**Pneumatic rotary table for small assembly machines**

**Who needs it and why**
- Machine builders turn grippers and part nests between two end positions.
- They also replace worn units on machines in service, so the mounting patterns are fixed.
- Volume: 5,000 a year.

**Performance**
- Swing of 190°. Each end can be set inward by at least 80° from outside, with hand tools.
- Theoretical torque of 0.33 N m at 0.5 MPa.
- Filtered air at 0.15 to 0.7 MPa. The machine's valves throttle the exhaust.
- 90° in 0.2 s with tooling of 5 × 10⁻⁵ kg m².
- A 5 kg payload of 5 × 10⁻³ kg m² at 45°/s.
- At either end, with 0.5 MPa on, no rotary play under 0.1 N m turning the table back.
- At the load face: 30 N sideways, 50 N axially either way, 1 N m of tilt.

**Size and surroundings**
- At most 95 mm long and 42 mm wide, without fittings and switches.
- At most 210 g.
- Dry indoor use, 0 to 60 °C.

**Must fit**
- Load face 30.5 mm above the mounting face.
- Tooling: eight M3 threads on a 25 mm circle, a 17 H9 recess 3 mm deep, a 33 h9 rim, and a slot for a 2 mm pin midway between two threads.
- Machine: two M4 screws from above or two M5 from below, 43 mm apart, centred on the table axis.
- Brackets on top: four M3 threads on 38 × 24 mm, and a 2 mm pin 30 mm from the axis.
- Air: two M5 ports at one end, with M3 ports on one long side as an alternative.
- Round 4 mm magnetic switches along either long side.

**Use and upkeep**
- A 3 mm tube passes through the middle to the tooling.
- The table's angle can be read in 5° steps.
- Seals can be replaced in a workshop.

## Design

**1. What the loads ask**

Light tooling at 450°/s (7.85 rad/s) carries ½ × 5e-5 × 7.85² = 0.0015 J. The 5 kg payload at 45°/s carries the same. Starting that payload within 10° takes only 5e-3 × 0.785² / (2 × 0.175) = 0.009 N m. Inertia therefore sizes the stops, and the torque rating sizes the cylinders.

**2. Two racks on one pinion**

- A single rack needs a 14.1 mm bore for the same torque and pushes the pinion sideways with 79 N throughout the swing. At its stop the table is also free by the gear backlash. A nominal 0.08 mm on a 4.2 mm radius is 1.1°, which breaks the no-play demand.
- A vane in a chamber 10 mm high and 12.2 mm in radius, round a hub of 4 mm radius, gives the torque. But its seal has corners that leak, and stops set over 80° would need an arm outside the chamber.
- Two opposed racks give a pure couple while the table turns. At the end one rack rests on its stop while the other keeps pushing, which closes the backlash. It stays closed up to 39.3 N × 4.2 mm = 0.165 N m.

**3. Bore 10, pitch radius 4.2**

Each piston gives 0.5 × 78.5 mm² = 39.3 N, so the torque is 2 × 39.3 × 4.2 = 330 N mm.

- An 8 mm bore needs a 6.6 mm radius and a 21.8 mm stroke. The rack's toothed part grows with the stroke, so the body grows by twice 8 mm, to 102 mm overall, above the 95 allowed.
- A 12 mm bore needs a 2.9 mm radius. That leaves about 0.5 mm of steel under the teeth round a 3.5 mm passage.

Module 0.6 with 14 teeth gives 4.2 mm. A profile shift of 0.2 avoids undercut teeth. The even count lets both racks be one symmetric part. At 0.7 MPa a mesh carries 55 N, so the rack's tooth root sees about 35 MPa.

**4. Seventy millimetres of body**

The rack is 42 mm long and moves 13.9 mm. Each end adds 0.54 mm of clearance, a 6.4 mm plug and 0.1 mm of sinking, which makes 70 mm. An end plate would add its thickness outside, so each bore gets a round plug screwed in flush. The M5 thread in the plug is an air port at one end of the body and holds a stop bolt at the other.

**5. Joining diagonal chambers**

Each port must feed one chamber directly and the opposite one across the body. Two grooves of 1.5 × 0.6 mm in the underside do this, and one loops round the end of the other so that they never cross. At full speed 1,094 mm³ passes in 0.42 s, or 2.9 m/s through 0.9 mm². A beaded gasket and a 2 mm steel plate close the grooves. The plate sits 0.2 mm above the mounting face, so the body rests on its own rails.

**6. Carrying the table**

One thin bearing would let the table rock by its internal clearance. A 17 × 23 × 4 bearing under the table takes thrust both ways, and a 6 × 10 × 3 bearing below the pinion steadies it, 16.7 mm lower.

At a stop the resting rack pushes back on the pinion, so both racks load it the same way, with 110 N at 0.7 MPa.

- Upper bearing: 30 × 26.2 / 16.7 + 1,000 / 16.7 = 107 N, plus 110 × 5.7 / 16.7 = 38 N at a stop, so 145 N. Its static rating is about 600 N. With 50 N of thrust the static equivalent is 0.6 × 145 + 0.5 × 50 = 112 N, so the 145 N governs.
- Lower bearing: 30 × 9.5 / 16.7 + 60 = 77 N, plus 110 × 11 / 16.7 = 72 N at a stop, so 149 N. Its static rating is about 200 N.

The fixed ring touches only the upper bearing's outer ring and stays 0.25 mm off the body. The table's spigot ends 0.3 mm above the flange. Both sets of screws therefore clamp the bearing and nothing else.

**7. Pinion and flange as two parts**

The flange collar, 18.4 mm across, begins 3 mm above the teeth. A 25 mm hob needs about 10 mm to run out under it. So the pinion is hobbed alone and its stem is pressed into the flange, with two flats to clock it.

**8. Stops that absorb, then locate**

Each M5 bolt carries a polyurethane pad standing 0.4 mm proud. An estimated 15 N presses it flush, absorbing ½ × 15 × 0.0004 = 0.003 J. The rack then lands on the steel rim, so pressure doesn't shift the angle. Both pistons load that rim with 110 N at 0.7 MPa, or 110 / 8.0 mm² = 14 MPa. One turn moves the end by 0.8 / 4.2 rad = 10.9°, which is coarse: 1° is 33° of key.

**9. Switches, scale and tube**

A magnet in the back of each rack passes 7 mm from the middle of its switch groove. The racks are austenitic stainless steel so that they don't short the field. The table rim has a groove every 5°, read against marks on the fixed ring. A 4 mm hole runs through table and pinion for the tube. The unit has no cables of its own.

**Making 5,000 a year**

- Body: extruded 6063-T6, which brings the undercut switch grooves and rough bores; then milled, reamed and anodised.
- Table, fixed ring and plugs: turned 6061-T6, anodised.
- Pinion: 16MnCr5, hobbed, case-hardened and ground. Flange: C45, turned, broached and ground.
- Racks: cold-drawn 303, turned, milled and toothed.
- Stop bolts: cold headed, with rolled threads and a turned undercut for the pad.
- Base plate: stamped and zinc-plated.
- Gasket, guide rings and pads: moulded.
- Bought: bearings, seals, magnets, dowel, screws, nuts and sealing washers.

**Assembly**

1. Fit gasket and base plate, inner screws first, then the side screws with their seals and the lower bearing.
2. Screw one plug into each bore, at opposite ends.
3. Slide each greased rack in through a sleeve that covers the plug thread and keys on its nose flat, until it meets its plug. This times the racks.
4. Join pinion, flange, dowel and upper bearing. Lower them into mesh with the dowel toward the body's pin slot; a one-tooth error shows as 26°.
5. Fit the fixed ring, then the table.
6. Fit the other plugs, then padded bolts, washers and nuts. Cycle at low pressure, set the swing and test for leaks.

To change piston seals, take off the table and fixed ring, lift out the pinion, remove the lock nuts, sealing washers, stop bolts and plugs, and slide out the racks. Refitting needs the sleeve of step 3, which must be supplied with the seals.

**Check against the brief**

- Swing 190°: met. Setting range: met, 95° at each end against 80°.
- Torque: met, 0.33 N m in theory. An estimated 6 N of seal drag leaves about 0.30.
- Air range: to be tested. At 0.15 MPa the pistons give 24 N against that drag.
- 90° in 0.2 s: to be tested.
- Stopping both loads: to be tested. The pad's 0.003 J suffices only while exhaust back pressure balances the thrust; unthrottled, 79 N over 0.4 mm adds 0.03 J. The first stroke after venting has no back pressure either, so the manual calls for a soft-start valve in the machine's air supply, ahead of the valve that turns the table. It must also do the venting: if the unit is vented behind it, it stays open and refills the unit at full flow. It slows the restart, and a machine in service that lacks one must have it added, which the buyer has yet to be asked.
- No play at the ends: met, to 0.165 N m. In mid-swing the backlash remains.
- Table loads, and 5 kg with the table axis upright: met on bearing rating, closest at the lower bearing with 149 N against about 200 N; stiffness to be tested. With the axis level, 5 kg is 49 N sideways, above the 30 N allowed.
- Air failure: a hazard with the axis level. Only air pressure holds the table, at its ends and between them, so off-centre tooling would swing down. For level axes the manual therefore calls for balanced tooling or a guard round its swing, which the machine builder sizes to the tooling.
- Size: met, 86 × 37 mm over bolts and side screws, against 95 × 42 mm.
- Mass: met, estimated at about 185 g against 210 g.
- 0 to 60 °C: to be tested.
- Mounting, tooling and air interfaces, 30.5 mm height: met, with mounting holes 43 mm apart, bracket threads on 38 × 24 mm, tooling threads on 25 mm, and M5 and M3 ports.
- Switches: fit met, switching to be tested.
- Tube and 5° scale: met. Seal replacement: met with that sleeve.

Trade-offs, and what they leave open:

- The inner plate screws see up to an estimated 590 N against about 670 N of preload. Torque scatter of a quarter can take that to 500 N, so this joint needs more or larger screws there, then a pressure test.
- The wall between bore and mounting hole is about 0.6 mm at its thinnest. Pressure puts only 0.7 × 5 / 0.6 = 6 MPa on it, but the bore's roundness must be measured with the mounting screws tight.
- The table's M3 threads run through, and a screw reaching more than 6 mm below the load face can touch the fixed ring. The manual must limit the reach to the table's 5.5 mm.
- The gear room is open through the bearings, so the unit suits dry places only.

design.py (build123d, millimetres) builds the pieces and their assembly, and ends with product, the parts list, where each made piece names the folder of its shop programs. Its other words: bodies: what moves as one, the first standing still; joins: how the copies of a body hold; joints: a tree, each at 0 in the pose drawn; after: joints that move first; holds_by: the pair that keeps a setting, or hand, or load; flexible: thin and springy; stops: copies that meet at the end of a range; couples: gears, screws, belts and cables; order: each copy with the way it comes from, and how far; show: about six seconds of the product at work; comes_out: pulls right out; bends: pressed aside as the other moves; carries: the load of its use; yearly: how many are made in a year; spec: the ratings, loads, sizes and flows of such a product; drives: what moves each axis; tools: tool points with their payload; tolerances: datums, sizes and fits that matter, by piece. Part 1 of 2:

FILE: design.py
"""Twin-rack pneumatic rotary table, size 3: 190 degrees, 0.33 N m at 0.5 MPa."""
from math import acos, cos, pi, radians, sin, sqrt, tan

from build123d import *


PITCH = {2: 0.4, 2.5: 0.45, 3: 0.5, 5: 0.8, 11: 0.5}  # ISO metric threads; M11 is fine
DRILL_POINT = 140
EDGE = 0.3  # broken edges and lead-ins
MOUTH = 0.2  # chamfer at a tapped hole, counterbore or slot

BODY_L, BODY_W, BODY_H = 70, 34.5, 20.5
BODY_CORNER = 0.5
TOP_CHANNEL_W, TOP_CHANNEL_DEPTH = 15, 0.5
DECK_Z = BODY_H - TOP_CHANNEL_DEPTH
BASE_CHANNEL_W, BASE_CHANNEL_DEPTH = 22, 2.2
SWITCH_GROOVE_D, SWITCH_GROOVE_INSET, SWITCH_GROOVE_Z, SWITCH_LIP = 4.2, 1.4, 15, 0.15  # takes round 4 mm cylinder switches
SWITCH_GROOVE_Y = BODY_W / 2 - SWITCH_GROOVE_INSET
MOUNT_SPACING, MOUNT_D, MOUNT_BORE_D, MOUNT_BORE_DEPTH = 43, 4.2, 7.5, 4.5
MOUNT_THREAD, MOUNT_THREAD_DEPTH = 5, 4.8  # from below
TOP_HOLES_X, TOP_HOLES_Y, TOP_THREAD, TOP_THREAD_DEPTH = 38, 24, 3, 3.8
SLOT_L, SLOT_W, SLOT_DEPTH = 3, 2, 2  # for a 2 mm locating pin
BODY_SLOT_X = 30

# Cylinders
BORE_SPACING, BORE_Z = 15.5, 10
BORE_Y = BORE_SPACING / 2
BORE_D = 10
RELIEF_D, RELIEF_DEPTH, RELIEF_ANGLE = 10.5, 10.2, 30  # the air holes open here, clear of the seals
# Where the gear room breaks in, each bore is eased toward the pinion, with a ramp at both ends, so that a seal passes
# the opening untouched. The outer half, on which the guide rings bear, stays whole
EASE, EASE_L, EASE_ANGLE = 0.4, 9.6, 14
PLUG_SEAT_D, PLUG_SEAT_CHAMFER = 12, 0.5
PLUG_THREAD, PLUG_TAP_DEPTH = 11, 7.25
PORT_THREAD = 5  # M5 x 0.8 air ports and stop bolts

# Air ways: two grooves in the underside join the diagonal chambers
FEED_X, FEED_D = 27, 1.4
SIDE_PORT_Z = 5.6
SIDE_THREAD, SIDE_THREAD_DEPTH, SIDE_FEED_DEPTH = 3, 4, 8.5
WAY_W, WAY_DEPTH, WAY_BEND = 1.5, 0.6, 2
LANE_Y, INNER_LANE_Y, CROSS_X, INNER_FEED_X, LOOP_X = 8, 4.9, -16, -25.7, -28.5
WAY_A = [(FEED_X, -LANE_Y), (CROSS_X, -LANE_Y), (CROSS_X, INNER_LANE_Y), (INNER_FEED_X, INNER_LANE_Y)]
WAY_B = [(FEED_X, LANE_Y), (LOOP_X, LANE_Y), (LOOP_X, -INNER_LANE_Y), (-FEED_X, -LANE_Y)]
FEEDS = [WAY_A[0], WAY_A[-1], WAY_B[0], WAY_B[-1]]
FEED_TOP_Z = 6.5
POCKET_L, POCKET_W, POCKET_DEPTH, POCKET_R = 61, 20.6, 1, 3  # the gasket's pocket
ISLAND_L, ISLAND_W, ISLAND_R = 26.4, 11.6, 2
ISLAND_KEY_R = 5  # one wide corner lets the gasket in one way round only
POCKET_Z = BASE_CHANNEL_DEPTH + POCKET_DEPTH
# The gasket is moulded, 70 Shore A. Its web lies free in the pocket; a bead round each way, 1.3 +-0.08 high with the web,
# is squeezed 14 to 30%
GASKET_T, GASKET_PLAY = 0.8, 0.2
BEAD_W, BEAD_H, BEAD_R, BEAD_OFFSET = 0.8, 0.5, 0.3, 1.3  # offset: from the middle of a way to the middle of its bead
WINDOW_Y, WINDOW_R = ISLAND_W / 2 + GASKET_PLAY, ISLAND_R + GASKET_PLAY
WINDOW_OFFSET = 2  # from the middle of a way
# Windows (x from, x to, y from, y to, key radius) clear the island and the mounting holes
WINDOWS = [(-ISLAND_L / 2 - GASKET_PLAY, FEED_X, -WINDOW_Y, WINDOW_Y, ISLAND_KEY_R + GASKET_PLAY),
           (INNER_FEED_X, CROSS_X - WINDOW_OFFSET, -WINDOW_Y, INNER_LANE_Y - WINDOW_OFFSET, WINDOW_R)]

# Base plate
PLATE_L, PLATE_W, PLATE_T, PLATE_CORNER = 69.8, 21.7, 2, 0.5
PLATE_Z = BASE_CHANNEL_DEPTH - PLATE_T
PLATE_SCREWS_X = (-32, -11, 11, 32)
PLATE_SCREW, PLATE_SCREW_L, PLATE_SCREW_HOLE, PLATE_SINK_D, PLATE_THREAD_DEPTH = 2, 6, 2.4, 4.5, 4.7
PLATE_MOUNT_D, PLATE_CENTRE_D = 5.5, 6

# Gearing
MODULE, TEETH, SHIFT, PRESSURE_ANGLE, BACKLASH = 0.6, 14, 0.2, 20, 0.04  # backlash: off each member; a mesh binds only when 0.11 too close
PITCH_R = MODULE * TEETH / 2
TIP_R = PITCH_R + MODULE * (1 + SHIFT)
ROOT_R = PITCH_R - MODULE * (1.25 - SHIFT)
ROOT_FILLET = 0.2
SWING = 190
TABLE_ANGLE = -5  # the clockwise end of the swing
RACK_RATIO = radians(PITCH_R)  # mm a degree
STROKE = SWING * RACK_RATIO

# Bearings
UPPER_D, UPPER_OD, UPPER_B, UPPER_Z = 17, 23, 4, 19  # 6703 ZZ
UPPER_INNER_OD, UPPER_OUTER_ID = 18.7, 21.4
LOWER_D, LOWER_OD, LOWER_B, LOWER_Z = 6, 10, 3, 2.8  # MR106 ZZ
LOWER_INNER_OD, LOWER_OUTER_ID = 7.2, 8.7
BEARING_FIT, HEAD_FIT = 0.01, 0.005  # tight in the lower seat (N7) and loose on the lower journal; tight on the flange's head (k5)
SHOULDER_D, SHOULDER_BORE_D = 18.4, 21.6  # each shoulder meets one ring of the upper bearing
COLLAR_ROOM_Z, GEAR_ROOM_D, GEAR_ROOM_Z, LOWER_HOLE_D = 17, 10.5, 5.4, 8.8

# Pinion
JOURNAL_D, JOURNAL_Z = LOWER_D - BEARING_FIT, LOWER_Z + 0.1
TEETH_Z, TEETH_TOP_Z = LOWER_Z + LOWER_B + 0.2, 14.5
NECK_D, TEETH_LEAD = 7, 1  # the teeth begin in a cone, which leads them in between the racks
STEM_D, STEM_FLATS, STEM_TOP_Z = 6.5, 5.8, 20.8  # pressed into the flange; two flats key it
STEM_FIT, STEM_FLAT_PLAY = 0.023, 0.03  # the fit carries the reversing torque, so the flats' play never shows at the table
THROUGH_D = 4

# Pinion flange
# It is a piece of its own, so that the hob runs out freely at both ends of the teeth
FLANGE_HUB_D, FLANGE_FILLET, COLLAR_Z, HEAD_D, HEAD_Z = 8.5, 0.2, 17.5, UPPER_D + HEAD_FIT, 21
PIN_D, PIN_L, PIN_R, PIN_ANGLE, PIN_Z = 2, 5, 6.3, 15, 18.3  # a dowel clocks the table
PIN_FIT, PIN_VENT_D, PIN_SLIP_D, PIN_SLIP_DEPTH = 0.005, 1.6, 2.1, 2.3  # pressed onto a step in the flange, free in the table's blind hole

# Fixed ring
RING_D, RING_TOP = 34, BODY_H + 4
RING_PLAY, RING_GAP = 0.02, 0.25  # it rests on the bearing alone, 0.04 to 0.34 clear of the body
RING_Z = BODY_H + RING_GAP
RING_H = RING_TOP - RING_Z
RING_SEAT_DEPTH = UPPER_Z + UPPER_B - RING_Z
INDEX_MARKS, INDEX_D, INDEX_DEPTH = 4, 1, 0.3
RING_SCREWS, RING_SCREW_R, RING_SCREW_ANGLE = 4, 14.3, 45
RING_SCREW, RING_SCREW_L, RING_SCREW_HOLE, RING_SINK_D, RING_SINK_DEPTH = 2, 5, 2.4, 4.2, 2.2
RING_THREAD_DEPTH = 3.8

# Table
TABLE_D, TABLE_T, TABLE_TOP = 33, 5.5, 30.5
TABLE_Z = TABLE_TOP - TABLE_T
TABLE_EDGE = 0.4
RECESS_D, RECESS_DEPTH = 17, 3
WELL_D, WELL_DEPTH = 16.5, 6
LOAD_HOLES, LOAD_CIRCLE, LOAD_THREAD = 8, 25, 3
TABLE_SLOT_ANGLE = -180 / LOAD_HOLES
TABLE_SCREWS, TABLE_SCREW_CIRCLE, TABLE_SCREW_ANGLE = 6, 11.5, 45
TABLE_SCREW, TABLE_SCREW_L, TABLE_SCREW_HOLE = 2.5, 6, 2.9
HUB_D, HUB_Z, SPIGOT_D = 20.8, 23.5, UPPER_D - 0.02
SPIGOT_GAP = 0.3  # the spigot ends 0.08 to 0.4 short of the flange, so the table screws always clamp the bearing's inner ring
SPIGOT_Z = HEAD_Z + SPIGOT_GAP
TICKS, TICK_L, LONG_TICKS, LONG_TICK_L = 72, 2.2, 8, 3.2
TICK_D = 0.5

# Racks
RACK_L, RACK_D = 42, 9.7
NOSE_D, NOSE_L = 6.5, 2.9
NOSE_FLAT, NOSE_FLAT_L = 2.75, 2.5  # a flat on the tooth side of each nose keys the rack to its fitting sleeve
RACK_GAPS, RACK_FLAT_L = 11, 23
RACK_LINE = BORE_Y - PITCH_R - SHIFT * MODULE
GUIDE_X, GUIDE_GROOVE_D, GUIDE_GROOVE_W = 12.9, 8.35, 1.6
GUIDE_D, GUIDE_W, GUIDE_SLIT = 9.95, 1.5, 1
SEAL_X, SEAL_GROOVE_D, SEAL_GROOVE_W = 15.65, 7, 2.5  # JIS B 2406 P7 groove
SEAL_W, SEAL_LIP = 2.1, 0.2  # low-friction lip seal, open toward its chamber; each lip is bent in by SEAL_LIP
SEAL_HEEL_X = SEAL_X - SEAL_GROOVE_W / 2
# The magnet lies along the stroke, in the middle of the rack's back, so the rack fits either way round. The rack is not magnetic:
# a switch in the groove sees one peak of 8.5 mT, with side lobes under 2
MAGNET_D, MAGNET_L, MAGNET_Y, MAGNET_POCKET_D = 3, 5, -3.2, 3.05

# End plugs
PLUG_D, PLUG_SUNK = 11.95, 0.1
PLUG_L, PLUG_HEAD_L = 6.4, 3.1
PLUG_GROOVE_D, PLUG_GROOVE_W, PLUG_GROOVE_AT = 10.5, 1.5, 1.65
PLUG_NECK_D, PLUG_NECK_W = 10.2, 1.1
PLUG_SEAL_ID, PLUG_SEAL_CORD = 10, 1
SPANNER_D, SPANNER_SPACING, SPANNER_DEPTH = 1.4, 7.8, 1.3
PLUG_ANGLES = (0, 0, 55, 0)
PLUG_X = BODY_L / 2 - PLUG_SUNK
PLUG_SEAT_DEPTH = PLUG_SUNK + PLUG_HEAD_L

# Stop bolts
BOLT_L, BOLT_CHAMFER, BOLT_SOCKET, BOLT_SOCKET_DEPTH = 23, 0.5, 2.5, 3
# The pad, 90 Shore A, stands PAD_PROUD out of the bolt and takes 0.003 J as 15 N press it flush. The rack then lands
# on the bolt's steel rim, which sets the angle and bears the thrust
PAD_D, PAD_PROUD, PAD_DRAFT = 2.1, 0.4, 0.5
PAD_FOOT_D, PAD_FOOT_L = 2.85, 1  # the foot springs into an undercut and stands on the seat's floor
PAD_SEAT_D, PAD_SEAT_DEPTH, UNDERCUT_D, UNDERCUT_W = 2.4, 3.5, 2.8, 1.1
BOLT_TIP_X = RACK_L / 2 + STROKE / 2
BOLT_TURN = round(360 * STROKE / 2 / PITCH[PORT_THREAD])  # screwed in so far, both bolts leave no swing
WASHER_D, WASHER_T = 9.7, 1.2
WASHER_BORE, LIP_D, LIP_PROUD = 6.6, 4.1, 0.15  # the lip fills the thread down to its root
NUT_FLATS, NUT_H, NUT_FLANGE_D, NUT_FLANGE_T, NUT_ANGLE = 8, 4, 10.4, 1.2, 0
NUT_TURN = round(360 * (BOLT_TIP_X + BOLT_L - PLUG_X - WASHER_T + EDGE) / PITCH[PORT_THREAD])  # so far back, the nut is off its bolt

# Side screws
SIDE_SCREW_L, SIDE_HEAD_D, SIDE_HEAD_H, SIDE_SCREW_ANGLES = 4, 5.3, 1.7, (20, -12)
SIDE_WASHER_D, SIDE_WASHER_T = 5.4, 0.8
SIDE_WASHER_BORE, SIDE_LIP_PROUD = 4.4, 0.12  # the head seats on a steel ring, which confines the lip

UP = (Align.CENTER, Align.CENTER, Align.MIN)
DOWN = (Align.CENTER, Align.CENTER, Align.MAX)


def half_section(*points):
    """A section to revolve about Z, from (radius, height) points."""
    with BuildSketch(Plane.XZ) as section:
        Polygon(*points, align=None)
    return section.sketch


def point_length(d):
    return d / 2 / tan(radians(DRILL_POINT / 2))


def drilled_depth(size, depth):
    return depth + 1.5 * PITCH[size] + 0.05


def drilled_hole(d, depth):
    """The room of a blind hole, from z = 0 down."""
    with BuildPart() as hole:
        revolve(half_section((0, 0), (d / 2, 0), (d / 2, -depth), (0, -depth - point_length(d))), Axis.Z)
    return hole.part


def tapped_hole(size, depth):
    """The room of a blind tapped hole with its countersink, from z = 0 down."""
    r, core, floor = size / 2, size - PITCH[size], drilled_depth(size, depth)
    with BuildPart() as hole:
        revolve(half_section((0, 0), (r + MOUTH, 0), (r, -MOUTH), (r, -depth), (core / 2, -depth), (core / 2, -floor),
                             (0, -floor - point_length(core))), Axis.Z)
    return hole.part


def cylinder_mouth():
    """Plug seat, plug thread, relief and the seals' lead-in at one end of a bore, from z = 0 down."""
    seat, thread, relief, bore = PLUG_SEAT_D / 2, PLUG_THREAD / 2, RELIEF_D / 2, BORE_D / 2
    end = RELIEF_DEPTH + (relief - bore) / tan(radians(RELIEF_ANGLE))
    with BuildPart() as mouth:
        revolve(half_section((0, 0), (seat + PLUG_SEAT_CHAMFER, 0), (seat, -PLUG_SEAT_CHAMFER), (seat, -PLUG_SEAT_DEPTH),
                             (thread, -PLUG_SEAT_DEPTH), (thread, -PLUG_TAP_DEPTH), (relief, -PLUG_TAP_DEPTH),
                             (relief, -RELIEF_DEPTH), (bore, -end), (0, -end)), Axis.Z)
    return mouth.part


def eased_bore():
    """The room that eases a bore at the gear room, about Z."""
    r, half, ramp = BORE_D / 2, EASE_L / 2, 2 * EASE / tan(radians(EASE_ANGLE))
    with BuildPart() as room:
        revolve(half_section((0, -half - ramp), (r - 2 * EASE, -half - ramp), (r, -half), (r, half), (r - 2 * EASE, half + ramp), (0, half + ramp)), Axis.Z)
    return room.part


def mouth_chamfer(d, size):
    """The room of a chamfer on a hole's mouth at z = 0."""
    with BuildPart() as mouth:
        revolve(half_section((0, 0), (d / 2 + size, 0), (d / 2 - 2 * size, -3 * size), (0, -3 * size)), Axis.Z)
    return mouth.part


def locating_slot():
    """The room of a pin's slot with its chamfer, from z = 0 down."""
    with BuildPart() as slot:
        with BuildSketch():
            SlotOverall(SLOT_L, SLOT_W)
        extrude(amount=-SLOT_DEPTH)
        with BuildSketch():
            SlotOverall(SLOT_L + 2 * MOUTH, SLOT_W + 2 * MOUTH)
        extrude(amount=-2 * MOUTH, taper=45)
    return slot.part


def body_outline():
    """The corners of the body's section (y, z), anticlockwise, without its grooves."""
    w, c, top = BODY_W / 2, BODY_CORNER, TOP_CHANNEL_W / 2
    half = [(w - c, 0), (w, c), (w, BODY_H - c), (w - c, BODY_H), (top, BODY_H), (top - TOP_CHANNEL_DEPTH, DECK_Z)]
    return half + [(-y, z) for y, z in reversed(half)]


def switch_grooves():
    """Both grooves (y, z) with their rounded lips, and the air beside them."""
    with BuildSketch() as grooves:
        with Locations((SWITCH_GROOVE_Y, SWITCH_GROOVE_Z)):
            Circle(SWITCH_GROOVE_D / 2)
        with Locations((BODY_W / 2, SWITCH_GROOVE_Z)):
            Rectangle(SWITCH_GROOVE_D, 2 * SWITCH_GROOVE_D, align=(Align.MIN, Align.CENTER))
        lips = grooves.vertices().filter_by_position(Axis.X, BODY_W / 2 - 0.01, BODY_W / 2 + 0.01).sort_by(Axis.Y)[1:-1]
        fillet(lips, SWITCH_LIP)
        mirror(about=Plane.YZ)
    return grooves.sketch


def air_way(points, width=WAY_W):
    with BuildSketch() as way:
        with BuildLine():
            FilletPolyline(*points, radius=WAY_BEND)
            offset(amount=width / 2, side=Side.BOTH)
        make_face()
    return way.sketch


def keyed_rectangle(x0, x1, y0, y1, key_r, r):
    """Its corner toward -x, +y has a radius of its own."""
    with BuildSketch() as outline:
        Polygon((x0, y0), (x1, y0), (x1, y1), (x0, y1), align=None)
        key, *others = outline.vertices().sort_by_distance((x0, y1, 0))
        fillet(key, key_r)
        fillet([outline.vertices().sort_by_distance(corner)[0] for corner in others], r)
    return outline.sketch


def make_body():
    with BuildPart() as body:
        # The extruded section
        with BuildSketch(Plane.YZ):
            Polygon(*body_outline(), align=None)
        extrude(amount=BODY_L / 2, both=True)
        ends = body.faces().sort_by(Axis.X)
        chamfer(ends[0].edges() + ends[-1].edges(), EDGE)
        with BuildSketch(Plane.YZ):
            Rectangle(BASE_CHANNEL_W, 2 * BASE_CHANNEL_DEPTH)
            add(switch_grooves())
            with Locations((-BORE_Y, BORE_Z), (BORE_Y, BORE_Z)):
                Circle(BORE_D / 2)
        extrude(amount=BODY_L / 2, both=True, mode=Mode.SUBTRACT)

        # Both ends of both cylinders
        with Locations(*[Plane((end * BODY_L / 2, y, BORE_Z), z_dir=(end, 0, 0)) for end in (-1, 1) for y in (-BORE_Y, BORE_Y)]):
            add(cylinder_mouth(), mode=Mode.SUBTRACT)
        with Locations(*[Plane((end * BODY_L / 2, side * SWITCH_GROOVE_Y, SWITCH_GROOVE_Z), z_dir=(end, 0, 0)) for end in (-1, 1) for side in (-1, 1)]):
            add(mouth_chamfer(SWITCH_GROOVE_D, EDGE), mode=Mode.SUBTRACT)

        # Bearing seats and gear room
        upper, room, gear, lower, hole = UPPER_OD / 2, SHOULDER_BORE_D / 2, GEAR_ROOM_D / 2, (LOWER_OD - BEARING_FIT) / 2, LOWER_HOLE_D / 2
        revolve(half_section((0, 0), (hole, 0), (hole, LOWER_Z), (lower, LOWER_Z), (lower, GEAR_ROOM_Z - point_length(GEAR_ROOM_D - LOWER_OD)),
                             (gear, GEAR_ROOM_Z), (gear, COLLAR_ROOM_Z), (room, COLLAR_ROOM_Z), (room, UPPER_Z), (upper, UPPER_Z),
                             (upper, BODY_H - EDGE), (upper + EDGE, BODY_H), (0, BODY_H)), Axis.Z, mode=Mode.SUBTRACT)
        with Locations(*[Plane((0, side * (BORE_Y - EASE), BORE_Z), x_dir=(0, side, 0), z_dir=(1, 0, 0)) for side in (-1, 1)]):
            add(eased_bore(), mode=Mode.SUBTRACT)

        # Top face
        with Locations((0, 0, BODY_H)):
            with GridLocations(TOP_HOLES_X, TOP_HOLES_Y, 2, 2):
                add(tapped_hole(TOP_THREAD, TOP_THREAD_DEPTH), mode=Mode.SUBTRACT)
            with PolarLocations(RING_SCREW_R, RING_SCREWS, RING_SCREW_ANGLE):
                add(tapped_hole(RING_SCREW, RING_THREAD_DEPTH), mode=Mode.SUBTRACT)
        with Locations((0, 0, DECK_Z)):
            with GridLocations(MOUNT_SPACING, 0, 2, 1):
                CounterBoreHole(MOUNT_D / 2, MOUNT_BORE_D / 2, MOUNT_BORE_DEPTH)
                add(mouth_chamfer(MOUNT_BORE_D, MOUTH), mode=Mode.SUBTRACT)
        with Locations((BODY_SLOT_X, 0, DECK_Z)):
            add(locating_slot(), mode=Mode.SUBTRACT)

        # Underside
        with BuildSketch(Plane.XY.offset(BASE_CHANNEL_DEPTH)):
            RectangleRounded(POCKET_L, POCKET_W, POCKET_R)
            add(keyed_rectangle(-ISLAND_L / 2, ISLAND_L / 2, -ISLAND_W / 2, ISLAND_W / 2, ISLAND_KEY_R, ISLAND_R), mode=Mode.SUBTRACT)
        extrude(amount=POCKET_DEPTH, mode=Mode.SUBTRACT)
        for way in (WAY_A, WAY_B):
            extrude(Pos(0, 0, POCKET_Z) * air_way(way), WAY_DEPTH, dir=(0, 0, 1), mode=Mode.SUBTRACT)
        with Locations(*[Location((x, y, POCKET_Z), (180, 0, 0)) for x, y in FEEDS]):
            add(drilled_hole(FEED_D, FEED_TOP_Z - POCKET_Z), mode=Mode.SUBTRACT)
        with Locations(*[Location((x, 0, BASE_CHANNEL_DEPTH), (180, 0, 0)) for x in PLATE_SCREWS_X]):
            add(tapped_hole(PLATE_SCREW, PLATE_THREAD_DEPTH), mode=Mode.SUBTRACT)
        with Locations((0, 0, POCKET_Z)):
            with GridLocations(MOUNT_SPACING, 0, 2, 1):
                Cylinder(MOUNT_THREAD / 2, MOUNT_THREAD_DEPTH, align=UP, mode=Mode.SUBTRACT)

        # Side ports into the two front chambers
        with Locations(*[Location((x, -BODY_W / 2, SIDE_PORT_Z), (90, 0, 0)) for x in (-FEED_X, FEED_X)]):
            add(tapped_hole(SIDE_THREAD, SIDE_THREAD_DEPTH), mode=Mode.SUBTRACT)
            add(drilled_hole(FEED_D, SIDE_FEED_DEPTH), mode=Mode.SUBTRACT)
    return body.part


def make_base_plate():
    with BuildPart() as plate:
        with BuildSketch():
            RectangleRounded(PLATE_L, PLATE_W, PLATE_CORNER)
            Circle(PLATE_CENTRE_D / 2, mode=Mode.SUBTRACT)
            with GridLocations(MOUNT_SPACING, 0, 2, 1):
                Circle(PLATE_MOUNT_D / 2, mode=Mode.SUBTRACT)
        extrude(amount=PLATE_T)
        with Locations(*[Location((x, 0, 0), (180, 0, 0)) for x in PLATE_SCREWS_X]):
            CounterSinkHole(PLATE_SCREW_HOLE / 2, PLATE_SINK_D / 2, counter_sink_angle=90)
    return plate.part


def make_gasket():
    with BuildPart() as gasket:
        with BuildSketch():
            RectangleRounded(POCKET_L - 2 * GASKET_PLAY, POCKET_W - 2 * GASKET_PLAY, POCKET_R - GASKET_PLAY)
            for window in WINDOWS:
                add(keyed_rectangle(*window, WINDOW_R), mode=Mode.SUBTRACT)
        extrude(amount=GASKET_T)
        with BuildSketch(Plane.XY.offset(GASKET_T)):
            for way in (WAY_A, WAY_B):
                add(air_way(way, 2 * BEAD_OFFSET + BEAD_W))
            for way in (WAY_A, WAY_B):
                add(air_way(way, 2 * BEAD_OFFSET - BEAD_W), mode=Mode.SUBTRACT)
        extrude(amount=BEAD_H)
        fillet(gasket.edges().group_by(Axis.Z)[-1], BEAD_R)
    return gasket.part


def make_fixed_ring():
    """Stands on z = 0. It centres on the upper bearing and holds its outer ring down."""
    r, seat, lip, depth = RING_D / 2, (UPPER_OD + RING_PLAY) / 2, SHOULDER_BORE_D / 2, RING_SEAT_DEPTH
    with BuildPart() as ring:
        revolve(half_section((seat + EDGE, 0), (r - EDGE, 0), (r, EDGE), (r, RING_H - EDGE), (r - EDGE, RING_H), (lip + EDGE, RING_H),
                             (lip, RING_H - EDGE), (lip, depth), (seat, depth), (seat, EDGE)), Axis.Z)
        with Locations((0, 0, RING_H)):
            with PolarLocations(RING_SCREW_R, RING_SCREWS, RING_SCREW_ANGLE):
                CounterBoreHole(RING_SCREW_HOLE / 2, RING_SINK_D / 2, RING_SINK_DEPTH)
        with PolarLocations(r - INDEX_DEPTH + INDEX_D / 2, INDEX_MARKS):
            Cylinder(INDEX_D / 2, RING_H, align=UP, mode=Mode.SUBTRACT)
    return ring.part


def pin_axis(z):
    return (PIN_R * cos(radians(PIN_ANGLE)), PIN_R * sin(radians(PIN_ANGLE)), z)


def make_table():
    """Heights are those above the unit's base."""
    r, recess, well, hole = TABLE_D / 2, RECESS_D / 2, WELL_D / 2, THROUGH_D / 2
    hub, shoulder, spigot, bearing_top, floor = HUB_D / 2, SHOULDER_D / 2, SPIGOT_D / 2, UPPER_Z + UPPER_B, TABLE_TOP - WELL_DEPTH
    with BuildPart() as table:
        revolve(half_section((hole, SPIGOT_Z), (spigot - EDGE, SPIGOT_Z), (spigot, SPIGOT_Z + EDGE), (spigot, bearing_top), (shoulder, bearing_top),
                             (shoulder, HUB_Z), (hub, HUB_Z), (hub, TABLE_Z), (r - EDGE, TABLE_Z), (r, TABLE_Z + EDGE),
                             (r, TABLE_TOP - TABLE_EDGE), (r - TABLE_EDGE, TABLE_TOP), (recess + TABLE_EDGE, TABLE_TOP),
                             (recess, TABLE_TOP - TABLE_EDGE), (recess, TABLE_TOP - RECESS_DEPTH), (well, TABLE_TOP - RECESS_DEPTH),
                             (well, floor), (hole, floor)), Axis.Z)
        with Locations((0, 0, TABLE_TOP)):
            with PolarLocations(LOAD_CIRCLE / 2, LOAD_HOLES):
                CounterSinkHole(LOAD_THREAD / 2, LOAD_THREAD / 2 + MOUTH, counter_sink_angle=90)
            with PolarLocations(LOAD_CIRCLE / 2, 1, TABLE_SLOT_ANGLE):
                add(locating_slot(), mode=Mode.SUBTRACT)
        with Locations((0, 0, floor)):
            with PolarLocations(TABLE_SCREW_CIRCLE / 2, TABLE_SCREWS, TABLE_SCREW_ANGLE):
                Hole(TABLE_SCREW_HOLE / 2)
        with Locations(Location(pin_axis(SPIGOT_Z), (180, 0, 0))):  # drive pin
            Cylinder(PIN_SLIP_D / 2, PIN_SLIP_DEPTH, align=DOWN, mode=Mode.SUBTRACT)
            add(mouth_chamfer(PIN_SLIP_D, MOUTH), mode=Mode.SUBTRACT)

        # The scale
        with Locations((0, 0, TABLE_Z)):
            for count, length in ((TICKS, TICK_L), (LONG_TICKS, LONG_TICK_L)):
                with PolarLocations(r, count):
                    Cylinder(TICK_D / 2, length, align=UP, mode=Mode.SUBTRACT)
    return table.part


def pinion_section():
    """Involute teeth, one of them on +x."""
    alpha = radians(PRESSURE_ANGLE)
    base = PITCH_R * cos(alpha)
    thickness = MODULE * (pi / 2 + 2 * SHIFT * tan(alpha)) - BACKLASH

    def flank(r, side):
        roll = acos(min(base / r, 1))
        angle = thickness / (2 * PITCH_R) + tan(alpha) - alpha - tan(roll) + roll
        return r * cos(angle), side * r * sin(angle)

    radii = [base + (TIP_R - base) * (k / 6) ** 1.5 for k in range(7)]
    with BuildSketch() as tooth:
        with BuildLine():
            for side in (-1, 1):
                Line((0, 0), flank(base, side))
                Spline(*[flank(r, side) for r in radii])
            ThreePointArc(flank(TIP_R, -1), (TIP_R, 0), flank(TIP_R, 1))
        make_face()
    with BuildSketch() as section:
        Circle(ROOT_R)
        with PolarLocations(0, TEETH):
            add(tooth.sketch)
        fillet([v for v in section.vertices() if abs(Vector(v).length - ROOT_R) < 0.01], ROOT_FILLET)
    return section.sketch


def make_pinion():
    """Heights are those above the unit's base. The flats on its stem lie square to a tooth."""
    journal, neck, stem = JOURNAL_D / 2, NECK_D / 2, (STEM_D + STEM_FIT) / 2
    with BuildPart() as pinion:
        extrude(Pos(0, 0, TEETH_Z) * pinion_section(), TEETH_TOP_Z - TEETH_Z, dir=(0, 0, 1))
        spread = 2 * (TIP_R - neck)
        revolve(half_section((neck, TEETH_Z), (neck + spread, TEETH_Z), (neck + spread, TEETH_Z + 2 * TEETH_LEAD)), Axis.Z, mode=Mode.SUBTRACT)
        revolve(half_section((0, JOURNAL_Z), (journal - EDGE, JOURNAL_Z), (journal, JOURNAL_Z + EDGE), (journal, TEETH_Z), (neck, TEETH_Z),
                             (neck, TEETH_TOP_Z), (stem, TEETH_TOP_Z), (stem, STEM_TOP_Z - EDGE), (stem - EDGE, STEM_TOP_Z), (0, STEM_TOP_Z)), Axis.Z)
        with Locations((0, 0, TEETH_TOP_Z)):
            with PolarLocations((STEM_FLATS - STEM_FLAT_PLAY) / 2, 2):
                Box(STEM_D, STEM_D, STEM_TOP_Z - TEETH_TOP_Z, align=(Align.MIN, Align.CENTER, Align.MIN), mode=Mode.SUBTRACT)
        Hole(THROUGH_D / 2)
    return pinion.part


def make_pinion_flange():
    """Heights are those above the unit's base. Its hub stands on the ends of the teeth; its head carries the upper bearing and the table."""
    hub, collar, seat = FLANGE_HUB_D / 2, SHOULDER_D / 2, HEAD_D / 2
    with BuildPart() as flange:
        revolve(half_section((0, TEETH_TOP_Z), (hub, TEETH_TOP_Z), (hub, COLLAR_Z), (collar, COLLAR_Z), (collar, UPPER_Z),
                             (seat, UPPER_Z), (seat, HEAD_Z - EDGE), (seat - EDGE, HEAD_Z), (0, HEAD_Z)), Axis.Z)
        fillet(flange.edges().filter_by_position(Axis.Z, COLLAR_Z, COLLAR_Z).sort_by(SortBy.LENGTH)[0], FLANGE_FILLET)
        with BuildSketch(Plane.XY.offset(TEETH_TOP_Z)):
            Circle(STEM_D / 2)
            Rectangle(STEM_FLATS, 2 * STEM_D, mode=Mode.INTERSECT)
        extrude(amount=HEAD_Z - TEETH_TOP_Z, mode=Mode.SUBTRACT)
        with Locations(Location((0, 0, TEETH_TOP_Z), (180, 0, 0))):
            add(mouth_chamfer(STEM_D, EDGE), mode=Mode.SUBTRACT)
        with Locations((0, 0, HEAD_Z)):
            with PolarLocations(TABLE_SCREW_CIRCLE / 2, TABLE_SCREWS, TABLE_SCREW_ANGLE):
                Hole(TABLE_SCREW / 2)
        with Locations(pin_axis(HEAD_Z)):
            CounterBoreHole(PIN_VENT_D / 2, PIN_D / 2, HEAD_Z - PIN_Z)
    return flange.part


def make_rack_piston():
    """A piston at each end; it lies along x with its teeth toward +y."""
    r, nose, end = RACK_D / 2, NOSE_D / 2, RACK_L / 2
    slope, tip, root = tan(radians(PRESSURE_ANGLE)), RACK_LINE + MODULE, RACK_LINE - 1.25 * MODULE
    gap = (pi * MODULE / 2 + BACKLASH) / 2
    with BuildPart() as rack:
        with BuildSketch():
            Polygon((0, 0), (end, 0), (end, nose - EDGE), (end - EDGE, nose), (end - NOSE_L, nose), (end - NOSE_L, r - EDGE),
                    (end - NOSE_L - EDGE, r), (0, r), align=None)
            with Locations((GUIDE_X, GUIDE_GROOVE_D / 2)):
                Rectangle(GUIDE_GROOVE_W, r, align=(Align.CENTER, Align.MIN), mode=Mode.SUBTRACT)
            with Locations((SEAL_X, SEAL_GROOVE_D / 2)):
                Rectangle(SEAL_GROOVE_W, r, align=(Align.CENTER, Align.MIN), mode=Mode.SUBTRACT)
            mirror(about=Plane.YZ)
        revolve(axis=Axis.X)
        with BuildSketch():
            with Locations((0, tip)):
                Rectangle(RACK_FLAT_L, r, align=(Align.CENTER, Align.MIN))
            with GridLocations(pi * MODULE, 0, RACK_GAPS, 1):
                wide, narrow = gap + MODULE * slope, gap - 1.25 * MODULE * slope
                Polygon((-narrow, root), (narrow, root), (wide, tip), (-wide, tip), align=None)
            with Locations((0, NOSE_FLAT)):
                with GridLocations(RACK_L - NOSE_FLAT_L, 0, 2, 1):
                    Rectangle(NOSE_FLAT_L, r, align=(Align.CENTER, Align.MIN))
        extrude(amount=r, both=True, mode=Mode.SUBTRACT)

        # A round-bottomed keyway, which takes the magnet only lengthwise
        with BuildSketch(Plane.XZ.offset(-MAGNET_Y)):
            SlotCenterToCenter(MAGNET_L, MAGNET_POCKET_D)
        extrude(amount=r, mode=Mode.SUBTRACT)
        with BuildSketch(Plane.XZ.offset(-MAGNET_Y)):
            SlotCenterToCenter(MAGNET_L, MAGNET_POCKET_D)
            split(bisect_by=Plane.XZ)
        revolve(axis=Axis((0, MAGNET_Y, 0), (1, 0, 0)), mode=Mode.SUBTRACT)
    return rack.part


def make_guide_ring():
    with BuildPart() as ring:
        with BuildSketch():
            Circle(GUIDE_D / 2)
            Circle(GUIDE_GROOVE_D / 2, mode=Mode.SUBTRACT)
            Rectangle(GUIDE_D, GUIDE_SLIT, align=(Align.MIN, Align.CENTER), mode=Mode.SUBTRACT)
        extrude(amount=GUIDE_W / 2, both=True)
    return ring.part


def make_end_plug():
    """Its outer face is z = 0. Its M5 thread is the air port at one end of the body and takes a stop bolt at the other."""
    r, groove, neck, thread = PLUG_D / 2, PLUG_GROOVE_D / 2, PLUG_NECK_D / 2, PLUG_THREAD / 2
    near, far = PLUG_GROOVE_AT - PLUG_GROOVE_W / 2, PLUG_GROOVE_AT + PLUG_GROOVE_W / 2
    with BuildPart() as plug:
        revolve(half_section((0, 0), (r - EDGE, 0), (r, -EDGE), (r, -near), (groove, -near), (groove, -far), (r, -far), (r, -PLUG_HEAD_L),
                             (neck, -PLUG_HEAD_L), (neck, -PLUG_HEAD_L - PLUG_NECK_W), (thread, -PLUG_HEAD_L - PLUG_NECK_W),
                             (thread, EDGE - PLUG_L), (thread - EDGE, -PLUG_L), (0, -PLUG_L)), Axis.Z)
        CounterSinkHole(PORT_THREAD / 2, PORT_THREAD / 2 + MOUTH, counter_sink_angle=90)
        with GridLocations(SPANNER_SPACING, 0, 2, 1):
            add(drilled_hole(SPANNER_D, SPANNER_DEPTH), mode=Mode.SUBTRACT)
    return plug.part


def make_stop_bolt():
    """Its inner tip is z = 0."""
    with BuildPart() as bolt:
        Cylinder(PORT_THREAD / 2, BOLT_L, align=UP)
        chamfer(bolt.edges().filter_by(GeomType.CIRCLE), BOLT_CHAMFER)
        with BuildSketch(Plane.XY.offset(BOLT_L)):
            RegularPolygon(BOLT_SOCKET / 2, 6, major_radius=False)
        extrude(amount=-BOLT_SOCKET_DEPTH, mode=Mode.SUBTRACT)
        Cylinder(PAD_SEAT_D / 2, PAD_SEAT_DEPTH, align=UP, mode=Mode.SUBTRACT)
        with Locations((0, 0, PAD_SEAT_DEPTH)):
            Cylinder(UNDERCUT_D / 2, UNDERCUT_W, align=DOWN, mode=Mode.SUBTRACT)
    return bolt.part


def make_stop_pad():
    """Its shoulder is z = 0, its foot points up."""
    foot = PAD_FOOT_D / 2
    with BuildPart() as pad:
        with BuildSketch():
            Circle(PAD_D / 2)
        extrude(amount=PAD_FOOT_L - PAD_SEAT_DEPTH - PAD_PROUD, taper=PAD_DRAFT)
        revolve(half_section((0, 0), (foot, 0), (foot, PAD_FOOT_L / 2), (foot - EDGE, PAD_FOOT_L), (0, PAD_FOOT_L)), Axis.Z)
    return pad.part


# Bought parts
def bearing_inner(bore, outside, width):
    with BuildPart() as ring:
        Cylinder(outside / 2, width, align=UP)
        Hole(bore / 2)
        chamfer(ring.edges().filter_by(GeomType.CIRCLE).group_by(SortBy.RADIUS)[0], 0.15)
    return ring.part


def bearing_outer(inner, bore, outside, width):
    """The outer ring with its balls and shields."""
    shield, r, c = inner / 2 + 0.05, outside / 2, 0.15
    with BuildPart() as ring:
        revolve(half_section((shield, EDGE), (bore / 2, EDGE), (bore / 2, 0), (r - c, 0), (r, c), (r, width - c), (r - c, width),
                             (bore / 2, width), (bore / 2, width - EDGE), (shield, width - EDGE)), Axis.Z)
    return ring.part


def make_upper_bearing_inner_ring():
    return bearing_inner(UPPER_D, UPPER_INNER_OD, UPPER_B)


def make_upper_bearing_outer_ring():
    return bearing_outer(UPPER_INNER_OD, UPPER_OUTER_ID, UPPER_OD, UPPER_B)


def make_lower_bearing_inner_ring():
    return bearing_inner(LOWER_D, LOWER_INNER_OD, LOWER_B)


def make_lower_bearing_outer_ring():
    return bearing_outer(LOWER_INNER_OD, LOWER_OUTER_ID, LOWER_OD, LOWER_B)


def make_piston_seal():
    """Its heel is z = 0, its lips open upward."""
    inner, outer, w = SEAL_GROOVE_D / 2, BORE_D / 2, SEAL_W
    middle, root, edge = (inner + outer) / 2, 0.45 * w, 0.88 * w
    with BuildPart() as seal:
        revolve(half_section((inner + 0.05, 0), (outer - 0.15, 0), (outer - 0.1, root), (outer + SEAL_LIP, edge), (outer, w), (outer - 0.25, w),
                             (middle + 0.15, root), (middle - 0.15, root), (inner + 0.25, w), (inner, w), (inner - SEAL_LIP, edge), (inner + 0.05, root)), Axis.Z)
    return seal.part


def make_plug_seal():
    with BuildPart() as ring:
        Torus((PLUG_SEAL_ID + PLUG_SEAL_CORD) / 2, PLUG_SEAL_CORD / 2)
    return ring.part


def make_magnet():
    with BuildPart() as magnet:
        Cylinder(MAGNET_D / 2, MAGNET_L, align=UP)
        chamfer(magnet.edges().filter_by(GeomType.CIRCLE), 0.15)
    return magnet.part


def make_drive_pin():
    with BuildPart() as pin:
        Cylinder((PIN_D + PIN_FIT) / 2, PIN_L, align=UP)
        chamfer(pin.edges().filter_by(GeomType.CIRCLE), 0.15)
    return pin.part


def cap_screw(size, length, head, socket):
    """ISO 4762."""
    with BuildPart() as screw:
        Cylinder(head / 2, size, align=UP)
        fillet(screw.edges().sort_by(Axis.Z)[-1], size / 8)
        Cylinder(size / 2, length, align=DOWN)
        chamfer(screw.edges().sort_by(Axis.Z)[0], 0.6 * PITCH[size])
        with BuildSketch(Plane.XY.offset(size)):
            RegularPolygon(socket / 2, 6, major_radius=False)
        extrude(amount=-0.55 * size, mode=Mode.SUBTRACT)
    return screw.part


def make_table_screw():
    return cap_screw(TABLE_SCREW, TABLE_SCREW_L, 4.5, 2)


def make_ring_screw():
    return cap_screw(RING_SCREW, RING_SCREW_L, 3.8, 1.5)


def make_plate_screw():
    """ISO 10642."""
    r, head, socket = PLATE_SCREW / 2, 1.12 * PLATE_SCREW, 1.3
    with BuildPart() as screw:
        revolve(half_section((0, 0), (head, 0), (r, r - head), (r, 0.2 - PLATE_SCREW_L), (r - 0.2, -PLATE_SCREW_L), (0, -PLATE_SCREW_L)), Axis.Z)
        with BuildSketch():
            RegularPolygon(socket / 2, 6, major_radius=False)
        extrude(amount=-0.9, mode=Mode.SUBTRACT)
    return screw.part


def make_side_screw():
    """A low pan head with a cross recess, size 1."""
    recess, wing, depth = 4, 0.8, 1.5
    with BuildPart() as screw:
        Cylinder(SIDE_HEAD_D / 2, SIDE_HEAD_H, align=UP)
        fillet(screw.edges().sort_by(Axis.Z)[-1], 0.5)
        Cylinder(SIDE_THREAD / 2, SIDE_SCREW_L, align=DOWN)
        chamfer(screw.edges().sort_by(Axis.Z)[0], EDGE)
        for plane in (Plane.XZ, Plane.YZ):
            with BuildSketch(plane):
                Polygon((-recess / 2, SIDE_HEAD_H), (-wing / 2, SIDE_HEAD_H - depth), (wing / 2, SIDE_HEAD_H - depth), (recess / 2, SIDE_HEAD_H), align=None)
            extrude(amount=wing / 2, both=True, mode=Mode.SUBTRACT)
        with BuildSketch(Plane.XY.offset(SIDE_HEAD_H)):
            RegularPolygon(0.35 * recess, 4)
        extrude(amount=-depth, taper=20, mode=Mode.SUBTRACT)
    return screw.part


def make_side_washer():
    with BuildPart() as washer:
        Cylinder(SIDE_WASHER_D / 2, SIDE_WASHER_T, align=UP)
        Hole(SIDE_WASHER_BORE / 2)
    return washer.part


def make_side_lip():
    r, w, t = SIDE_THREAD / 2, SIDE_WASHER_BORE / 2, SIDE_WASHER_T
    with BuildPart() as lip:
        revolve(half_section((r, 0.4 * t), (w - 0.4, -SIDE_LIP_PROUD), (w - 0.2, -SIDE_LIP_PROUD), (w, 0.1), (w, t - 0.1), (w - 0.2, t + SIDE_LIP_PROUD),
                             (w - 0.4, t + SIDE_LIP_PROUD), (r, 0.6 * t)), Axis.Z)
    return lip.part


def make_sealing_washer():
    with BuildPart() as washer:
        Cylinder(WASHER_D / 2, WASHER_T, align=UP)
        Hole(WASHER_BORE / 2)
        chamfer(washer.edges().filter_by(GeomType.CIRCLE).group_by(SortBy.RADIUS)[-1], 0.1)
    return washer.part


def make_sealing_lip():
    r, w, t = LIP_D / 2, WASHER_BORE / 2, WASHER_T
    with BuildPart() as lip:
        revolve(half_section((r, 0.3 * t), (w - 0.55, -LIP_PROUD), (w - 0.25, -LIP_PROUD), (w, 0), (w, t), (w - 0.25, t + LIP_PROUD),
                             (w - 0.55, t + LIP_PROUD), (r, 0.7 * t)), Axis.Z)
    return lip.part


def make_lock_nut():
    with BuildPart() as nut:
        with BuildSketch():
            RegularPolygon(NUT_FLATS / 2, 6, major_radius=False)
        extrude(amount=NUT_H)
        face, corner = 0.475 * NUT_FLATS, 0.6 * NUT_FLATS
        drop = (corner - face) / sqrt(3)
        revolve(half_section((0, NUT_FLANGE_T), (face, NUT_FLANGE_T), (corner, NUT_FLANGE_T + drop), (corner, NUT_H - drop), (face, NUT_H), (0, NUT_H)),
                Axis.Z, mode=Mode.INTERSECT)
        r = NUT_FLANGE_D / 2
        revolve(half_section((0, 0), (r - 0.1, 0), (r, 0.1), (r, NUT_FLANGE_T - 0.2), (r - 0.2, NUT_FLANGE_T), (0, NUT_FLANGE_T)), Axis.Z)
        with Locations((0, 0, NUT_H)):
            CounterSinkHole(PORT_THREAD / 2, PORT_THREAD / 2 + EDGE, counter_sink_angle=90)
    return nut.part


def round_axis(r, count, start, z):
    return [Rot(0, 0, start + 360 * k / count) * Pos(r, 0, z) for k in range(count)]

if __name__ == "__main__":
    rotor = Rot(0, 0, TABLE_ANGLE)
    racks = [Rot(0, 0, turn) * Pos(-STROKE / 2, -BORE_Y, BORE_Z) for turn in (0, 180)]
    along = Rot(0, 90, 0)
    stop_ends = [Pos(-PLUG_X, y, BORE_Z) * Rot(0, -90, 0) * Rot(0, 0, 90) for y in (-BORE_Y, BORE_Y)]
    port_ends = [Pos(PLUG_X, y, BORE_Z) * along * Rot(0, 0, 90) for y in (-BORE_Y, BORE_Y)]
    plugs = [end * Rot(0, 0, angle) for end, angle in zip(stop_ends + port_ends, PLUG_ANGLES)]
    bolts = [end * Pos(0, 0, BOLT_TIP_X - PLUG_X) for end in stop_ends]
    side_ports = [Pos(x, -BODY_W / 2, SIDE_PORT_Z) * Rot(90, 0, 0) for x in (-FEED_X, FEED_X)]

    rack, guide_ring, piston_seal, magnet = make_rack_piston(), make_guide_ring(), make_piston_seal(), make_magnet()
    end_plug, plug_seal, stop_bolt, stop_pad = make_end_plug(), make_plug_seal(), make_stop_bolt(), make_stop_pad()
    sealing_washer, sealing_lip, lock_nut = make_sealing_washer(), make_sealing_lip(), make_lock_nut()
    table_screw, ring_screw, plate_screw = make_table_screw(), make_ring_screw(), make_plate_screw()
    side_screw, side_washer, side_lip = make_side_screw(), make_side_washer(), make_side_lip()

    assembly = Compound(children=[
        Location() * make_body(),  # Body-1
        Pos(0, 0, BASE_CHANNEL_DEPTH) * make_gasket(),  # Gasket-1
        Pos(0, 0, PLATE_Z) * make_base_plate(),  # Base plate-1
        *[Pos(x, 0, PLATE_Z) * Rot(180, 0, 0) * plate_screw for x in PLATE_SCREWS_X],  # Plate screw
        *[port * side_washer for port in side_ports],  # Side washer
        *[port * side_lip for port in side_ports],  # Side lip
        *[port * Pos(0, 0, SIDE_WASHER_T) * Rot(0, 0, angle) * side_screw for port, angle in zip(side_ports, SIDE_SCREW_ANGLES)],  # Side screw
        Pos(0, 0, LOWER_Z) * make_lower_bearing_outer_ring(),  # Lower bearing outer ring-1
        Pos(0, 0, LOWER_Z) * make_lower_bearing_inner_ring(),  # Lower bearing inner ring-1
        *[place * rack for place in racks],  # Rack piston
        *[place * Pos(x, 0, 0) * along * Rot(0, 0, 180) * guide_ring for place in racks for x in (-GUIDE_X, GUIDE_X)],  # Guide ring
        *[place * Pos(end * SEAL_HEEL_X, 0, 0) * Rot(0, end * 90, 0) * piston_seal for place in racks for end in (-1, 1)],  # Piston seal
        *[place * Pos(-MAGNET_L / 2, MAGNET_Y, 0) * along * magnet for place in racks],  # Magnet
        rotor * make_pinion(),  # Pinion-1
        rotor * make_pinion_flange(),  # Pinion flange-1
        rotor * Pos(pin_axis(PIN_Z)) * make_drive_pin(),  # Drive pin-1
        Pos(0, 0, UPPER_Z) * make_upper_bearing_outer_ring(),  # Upper bearing outer ring-1
        Pos(0, 0, UPPER_Z) * make_upper_bearing_inner_ring(),  # Upper bearing inner ring-1
        Pos(0, 0, RING_Z) * make_fixed_ring(),  # Fixed ring-1
        *[place * ring_screw for place in round_axis(RING_SCREW_R, RING_SCREWS, RING_SCREW_ANGLE, RING_TOP - RING_SINK_DEPTH)],  # Ring screw
        rotor * make_table(),  # Table-1
        *[rotor * place * table_screw for place in round_axis(TABLE_SCREW_CIRCLE / 2, TABLE_SCREWS, TABLE_SCREW_ANGLE, TABLE_TOP - WELL_DEPTH)],  # Table screw
        *[place * end_plug for place in plugs],  # End plug
        *[place * Pos(0, 0, -PLUG_GROOVE_AT) * plug_seal for place in plugs],  # Plug seal
        *[place * stop_bolt for place in bolts],  # Stop bolt
        *[place * Pos(0, 0, PAD_SEAT_DEPTH - PAD_FOOT_L) * stop_pad for place in bolts],  # Stop pad
        *[end * sealing_washer for end in stop_ends],  # Sealing washer
        *[end * sealing_lip for end in stop_ends],  # Sealing lip
        *[end * Pos(0, 0, WASHER_T) * Rot(0, 0, NUT_ANGLE) * lock_nut for end in stop_ends],  # Lock nut
    ])


def copies(name, *numbers):
    return [f"{name}-{n}" for n in numbers]


def thread(male, size, start, end):
    return {"male": male, "d": size, "pitch": PITCH[size], "from": list(start), "to": list(end)}


def rack_set(n):
    return [f"Rack piston-{n}", f"Magnet-{n}", *copies("Guide ring", 2 * n - 1, 2 * n), *copies("Piston seal", 2 * n - 1, 2 * n)]


def rack_steps(n, way):
    """way: the direction of x in which this rack's own +x points."""
    return [{"put": [f"Rack piston-{n}"]},
            {"put": [f"Magnet-{n}"], "from": [0, -way, 0], "travel": 8},
            {"put": [f"Guide ring-{2 * n - 1}"], "from": [-way, 0, 0], "travel": 12},
            {"put": [f"Guide ring-{2 * n}"], "from": [way, 0, 0], "travel": 12},
            {"put": [f"Piston seal-{2 * n - 1}"], "from": [-way, 0, 0], "travel": 10},
            {"put": [f"Piston seal-{2 * n}"], "from": [way, 0, 0], "travel": 10}]


def plug_steps(n, way):
    return [{"group": f"plug {n}", "steps": [{"put": [f"End plug-{n}"]}, {"put": [f"Plug seal-{n}"], "from": [-way, 0, 0], "travel": 8}]},
            {"put": [f"@plug {n}"], "from": [way, 0, 0], "travel": 12}]


def stop_steps(n):
    return [{"group": f"stop {n}", "steps": [{"put": [f"Stop bolt-{n}"]}, {"put": [f"Stop pad-{n}"], "from": [1, 0, 0], "travel": 6}]},
            {"put": [f"@stop {n}"], "from": [-1, 0, 0], "travel": 12},
            {"put": [f"Sealing washer-{n}", f"Sealing lip-{n}"], "from": [-1, 0, 0], "travel": 20},
            {"put": [f"Lock nut-{n}"], "from": [-1, 0, 0], "travel": 20}]


UPPER_BEARING = "ball bearing 6703 ZZ, 17 x 23 x 4"
LOWER_BEARING = "ball bearing MR106 ZZ, 6 x 10 x 3"
BONDED_SEAL = "thread-seal washer M5, 9.7 x 1.2, steel with a bonded nitrile lip"
PORT_SEAL = f"bonded seal M{SIDE_THREAD}, {SIDE_WASHER_D} x {SIDE_WASHER_T}, blackened steel with a nitrile lip"
RATED_BAR, PEAK_BAR = 5, 7
THRUST = RATED_BAR / 10 * pi * BORE_D ** 2 / 4  # N on each piston
TORQUE = 2 * THRUST * PITCH_R / 1000  # N m
CHAMBER_X = BODY_L / 2 - 3

# The unit has no electrics. Its supply is filtered air at 0.15 to 0.7 MPa from an outside 5/2 valve, which also vents it for a stop.
# The front port feeds the front chamber at its own end and, through way A, the rear chamber at the stop end: the table turns clockwise.
# The rear port feeds the other two through way B. The magnets work switches that the user slides into the side grooves.
product = {
    "name": "Pneumatic rotary table actuator, twin rack, size 3",
    "yearly": 5000,
    "pieces": {
        "Body": {"folder": "body", "material": "aluminium 6063-T6", "finish": "anodised aluminium",
                 "threads": [thread(False, PLUG_THREAD, (end * (BODY_L / 2 - PLUG_SEAT_DEPTH), y, BORE_Z), (end * (BODY_L / 2 - PLUG_TAP_DEPTH), y, BORE_Z))
                             for end in (-1, 1) for y in (-BORE_Y, BORE_Y)]},
        "Base plate": {"folder": "base_plate", "material": "steel DC01", "finish": "zinc steel"},
        "Gasket": {"folder": "gasket", "material": "rubber NBR", "finish": "black rubber"},
        "Fixed ring": {"folder": "fixed_ring", "material": "aluminium 6061-T6", "finish": "anodised aluminium"},
        "Table": {"folder": "table", "material": "aluminium 6061-T6", "finish": "anodised aluminium"},
        "Pinion": {"folder": "pinion", "material": "case-hardening steel 16MnCr5", "finish": "steel"},
        "Pinion flange": {"folder": "pinion_flange", "material": "steel C45", "finish": "steel"},
        # Cold-drawn bar, 230 HB, against the hard pinion: the flanks bear 460 MPa at 0.7 MPa and the roots 35
        "Rack piston": {"folder": "rack_piston", "material": "stainless steel 303", "finish": "stainless steel"},
        "Guide ring": {"folder": "guide_ring", "material": "acetal (POM)", "finish": "white plastic", "flexible": True},
        "End plug": {"folder": "end_plug", "material": "aluminium 6061-T6", "finish": "anodised aluminium",
                     "threads": [thread(True, PLUG_THREAD, (0, 0, -PLUG_HEAD_L - PLUG_NECK_W), (0, 0, -PLUG_L)),
                                 thread(False, PORT_THREAD, (0, 0, 0), (0, 0, -PLUG_L))]},
        "Stop bolt": {"folder": "stop_bolt", "material": "bolt steel 23MnB4", "finish": "nickel",
                      "threads": [thread(True, PORT_THREAD, (0, 0, 0), (0, 0, BOLT_L))]},
        "Stop pad": {"folder": "stop_pad", "material": "TPU", "finish": "black rubber"},
        "Upper bearing outer ring": {"bought": UPPER_BEARING, "material": "bearing steel", "finish": "ground steel", "grams": 2.7},
        "Upper bearing inner ring": {"bought": UPPER_BEARING, "material": "bearing steel", "finish": "ground steel", "grams": 1.3},
        "Lower bearing outer ring": {"bought": LOWER_BEARING, "material": "bearing steel", "finish": "ground steel", "grams": 0.5},
        "Lower bearing inner ring": {"bought": LOWER_BEARING, "material": "bearing steel", "finish": "ground steel", "grams": 0.25},
        "Piston seal": {"bought": f"pneumatic piston lip seal, mini-Y U-cup {SEAL_GROOVE_D} x {BORE_D} x {SEAL_W}, nitrile, 10 bar", "material": "rubber NBR",
                        "finish": "black rubber", "grams": 0.08},
        "Plug seal": {"bought": f"ORING {PLUG_SEAL_ID}x{PLUG_SEAL_CORD}", "material": "rubber NBR"},
        "Magnet": {"bought": f"MAGNET {MAGNET_D}x{MAGNET_L}"},  # neodymium N35, poled along its axis
        "Drive pin": {"bought": f"hardened dowel pin {PIN_D} m6 x {PIN_L}, steel", "material": "hardened steel, 60 HRC", "finish": "ground steel", "grams": 0.12},
        "Table screw": {"bought": f"ISO4762 M{TABLE_SCREW}x{TABLE_SCREW_L}", "finish": "nickel"},
        "Ring screw": {"bought": f"ISO4762 M{RING_SCREW}x{RING_SCREW_L}", "finish": "nickel"},
        "Plate screw": {"bought": f"ISO10642 M{PLATE_SCREW}x{PLATE_SCREW_L}", "finish": "nickel"},
        "Side screw": {"bought": "port blanking screw M3x4, low pan head, cross recess", "material": "steel", "finish": "nickel", "grams": 0.45,
                       "threads": [thread(True, SIDE_THREAD, (0, 0, 0), (0, 0, -SIDE_SCREW_L))]},
        "Side washer": {"bought": PORT_SEAL, "material": "steel", "finish": "blackened steel", "grams": 0.05},
        "Side lip": {"bought": PORT_SEAL, "material": "rubber NBR", "finish": "black rubber", "grams": 0.01},
        "Sealing washer": {"bought": BONDED_SEAL, "material": "zinc steel", "finish": "brass", "grams": 0.37},
        "Sealing lip": {"bought": BONDED_SEAL, "material": "rubber NBR", "finish": "black rubber", "grams": 0.03},
        "Lock nut": {"bought": "small flange nut M5, 8 across flats, flange 10.4, 4 high", "material": "steel", "finish": "nickel", "grams": 1.4,
                     "threads": [thread(False, PORT_THREAD, (0, 0, 0), (0, 0, NUT_H))]},
    },
    "bodies": {
        "frame": ["Body-1"],
        "rotor": ["Table-1", "Pinion-1", "Pinion flange-1", "Drive pin-1", "Upper bearing inner ring-1", "Lower bearing inner ring-1",
                  *copies("Table screw", *range(1, TABLE_SCREWS + 1))],
        "front piston": rack_set(1),
        "rear piston": rack_set(2),
        "front stop": ["Stop bolt-1", "Stop pad-1"],
        "rear stop": ["Stop bolt-2", "Stop pad-2"],
        "front nut": ["Lock nut-1"],
        "rear nut": ["Lock nut-2"],
    },
    "joins": [
        ["Lower bearing outer ring-1", "Body-1", "press"],
        ["Pinion flange-1", "Pinion-1", "press"],
        ["Upper bearing inner ring-1", "Pinion flange-1", "press"],
        ["Drive pin-1", "Pinion flange-1", "press"],
        *[[f"Magnet-{n}", f"Rack piston-{n}", "glue"] for n in (1, 2)],
        *[[f"Guide ring-{n}", f"Rack piston-{(n + 1) // 2}", "snap"] for n in (1, 2, 3, 4)],
        *[[f"Stop pad-{n}", f"Stop bolt-{n}", "press"] for n in (1, 2)],
    ],
    "joints": [
        {"name": "table", "type": "hinge", "on": "frame", "moves": "rotor", "at": [0, 0, TABLE_TOP], "axis": [0, 0, 1], "range": [0, SWING]},
        {"name": "front rack", "type": "slide", "on": "frame", "moves": "front piston", "at": [-STROKE / 2, -BORE_Y, BORE_Z], "axis": [1, 0, 0], "range": [0, STROKE]},
        {"name": "rear rack", "type": "slide", "on": "frame", "moves": "rear piston", "at": [STROKE / 2, BORE_Y, BORE_Z], "axis": [-1, 0, 0], "range": [0, STROKE]},
        {"name": "clockwise stop", "type": "screw", "on": "frame", "moves": "front stop", "at": [-PLUG_X, -BORE_Y, BORE_Z], "axis": [1, 0, 0],
         "pitch": PITCH[PORT_THREAD], "range": [0, BOLT_TURN], "after": {"front lock": BOLT_TURN, "table": SWING}, "holds_by": ["Lock nut-1", "Sealing washer-1"]},
        {"name": "anticlockwise stop", "type": "screw", "on": "frame", "moves": "rear stop", "at": [-PLUG_X, BORE_Y, BORE_Z], "axis": [1, 0, 0],
         "pitch": PITCH[PORT_THREAD], "range": [0, BOLT_TURN], "after": {"rear lock": BOLT_TURN}, "holds_by": ["Lock nut-2", "Sealing washer-2"]},
        {"name": "front lock", "type": "screw", "on": "front stop", "moves": "front nut", "at": [-PLUG_X - WASHER_T, -BORE_Y, BORE_Z], "axis": [-1, 0, 0],
         "pitch": PITCH[PORT_THREAD], "range": [0, NUT_TURN], "comes_out": True},
        {"name": "rear lock", "type": "screw", "on": "rear stop", "moves": "rear nut", "at": [-PLUG_X - WASHER_T, BORE_Y, BORE_Z], "axis": [-1, 0, 0],
         "pitch": PITCH[PORT_THREAD], "range": [0, NUT_TURN], "comes_out": True},
    ],
    "couples": [
        {"follows": "front rack", "drive": "table", "ratio": RACK_RATIO, "between": ["Rack piston-1", "Pinion-1"]},
        {"follows": "rear rack", "drive": "table", "ratio": RACK_RATIO, "between": ["Rack piston-2", "Pinion-1"]},
    ],
    "stops": [
        {"joint": "table", "at": 0, "between": ["Rack piston-1", "Stop bolt-1"]},
        {"joint": "table", "at": SWING, "between": ["Rack piston-2", "Stop bolt-2"]},
    ],
    "bends": [[f"Stop pad-{n}", f"Rack piston-{n}"] for n in (1, 2)],
    "drives": [{"joint": "table", "by": ["Body-1", "Rack piston-1"], "rated": round(TORQUE, 2), "peak": round(TORQUE * PEAK_BAR / RATED_BAR, 2), "speed": 450, "brake": False}],
    # The payload is the rated 50 N of thrust. As on all such tables, the throttles are set to the load, so that it meets the stop
    # with 0.002 J at most: full speed up to 6.5e-5 kg m2, and 45 degrees a second with a compact 5 kg (5.4e-3 kg m2)
    "tools": [{"on": "Table-1", "at": [0, 0, TABLE_TOP], "payload_kg": 5}],
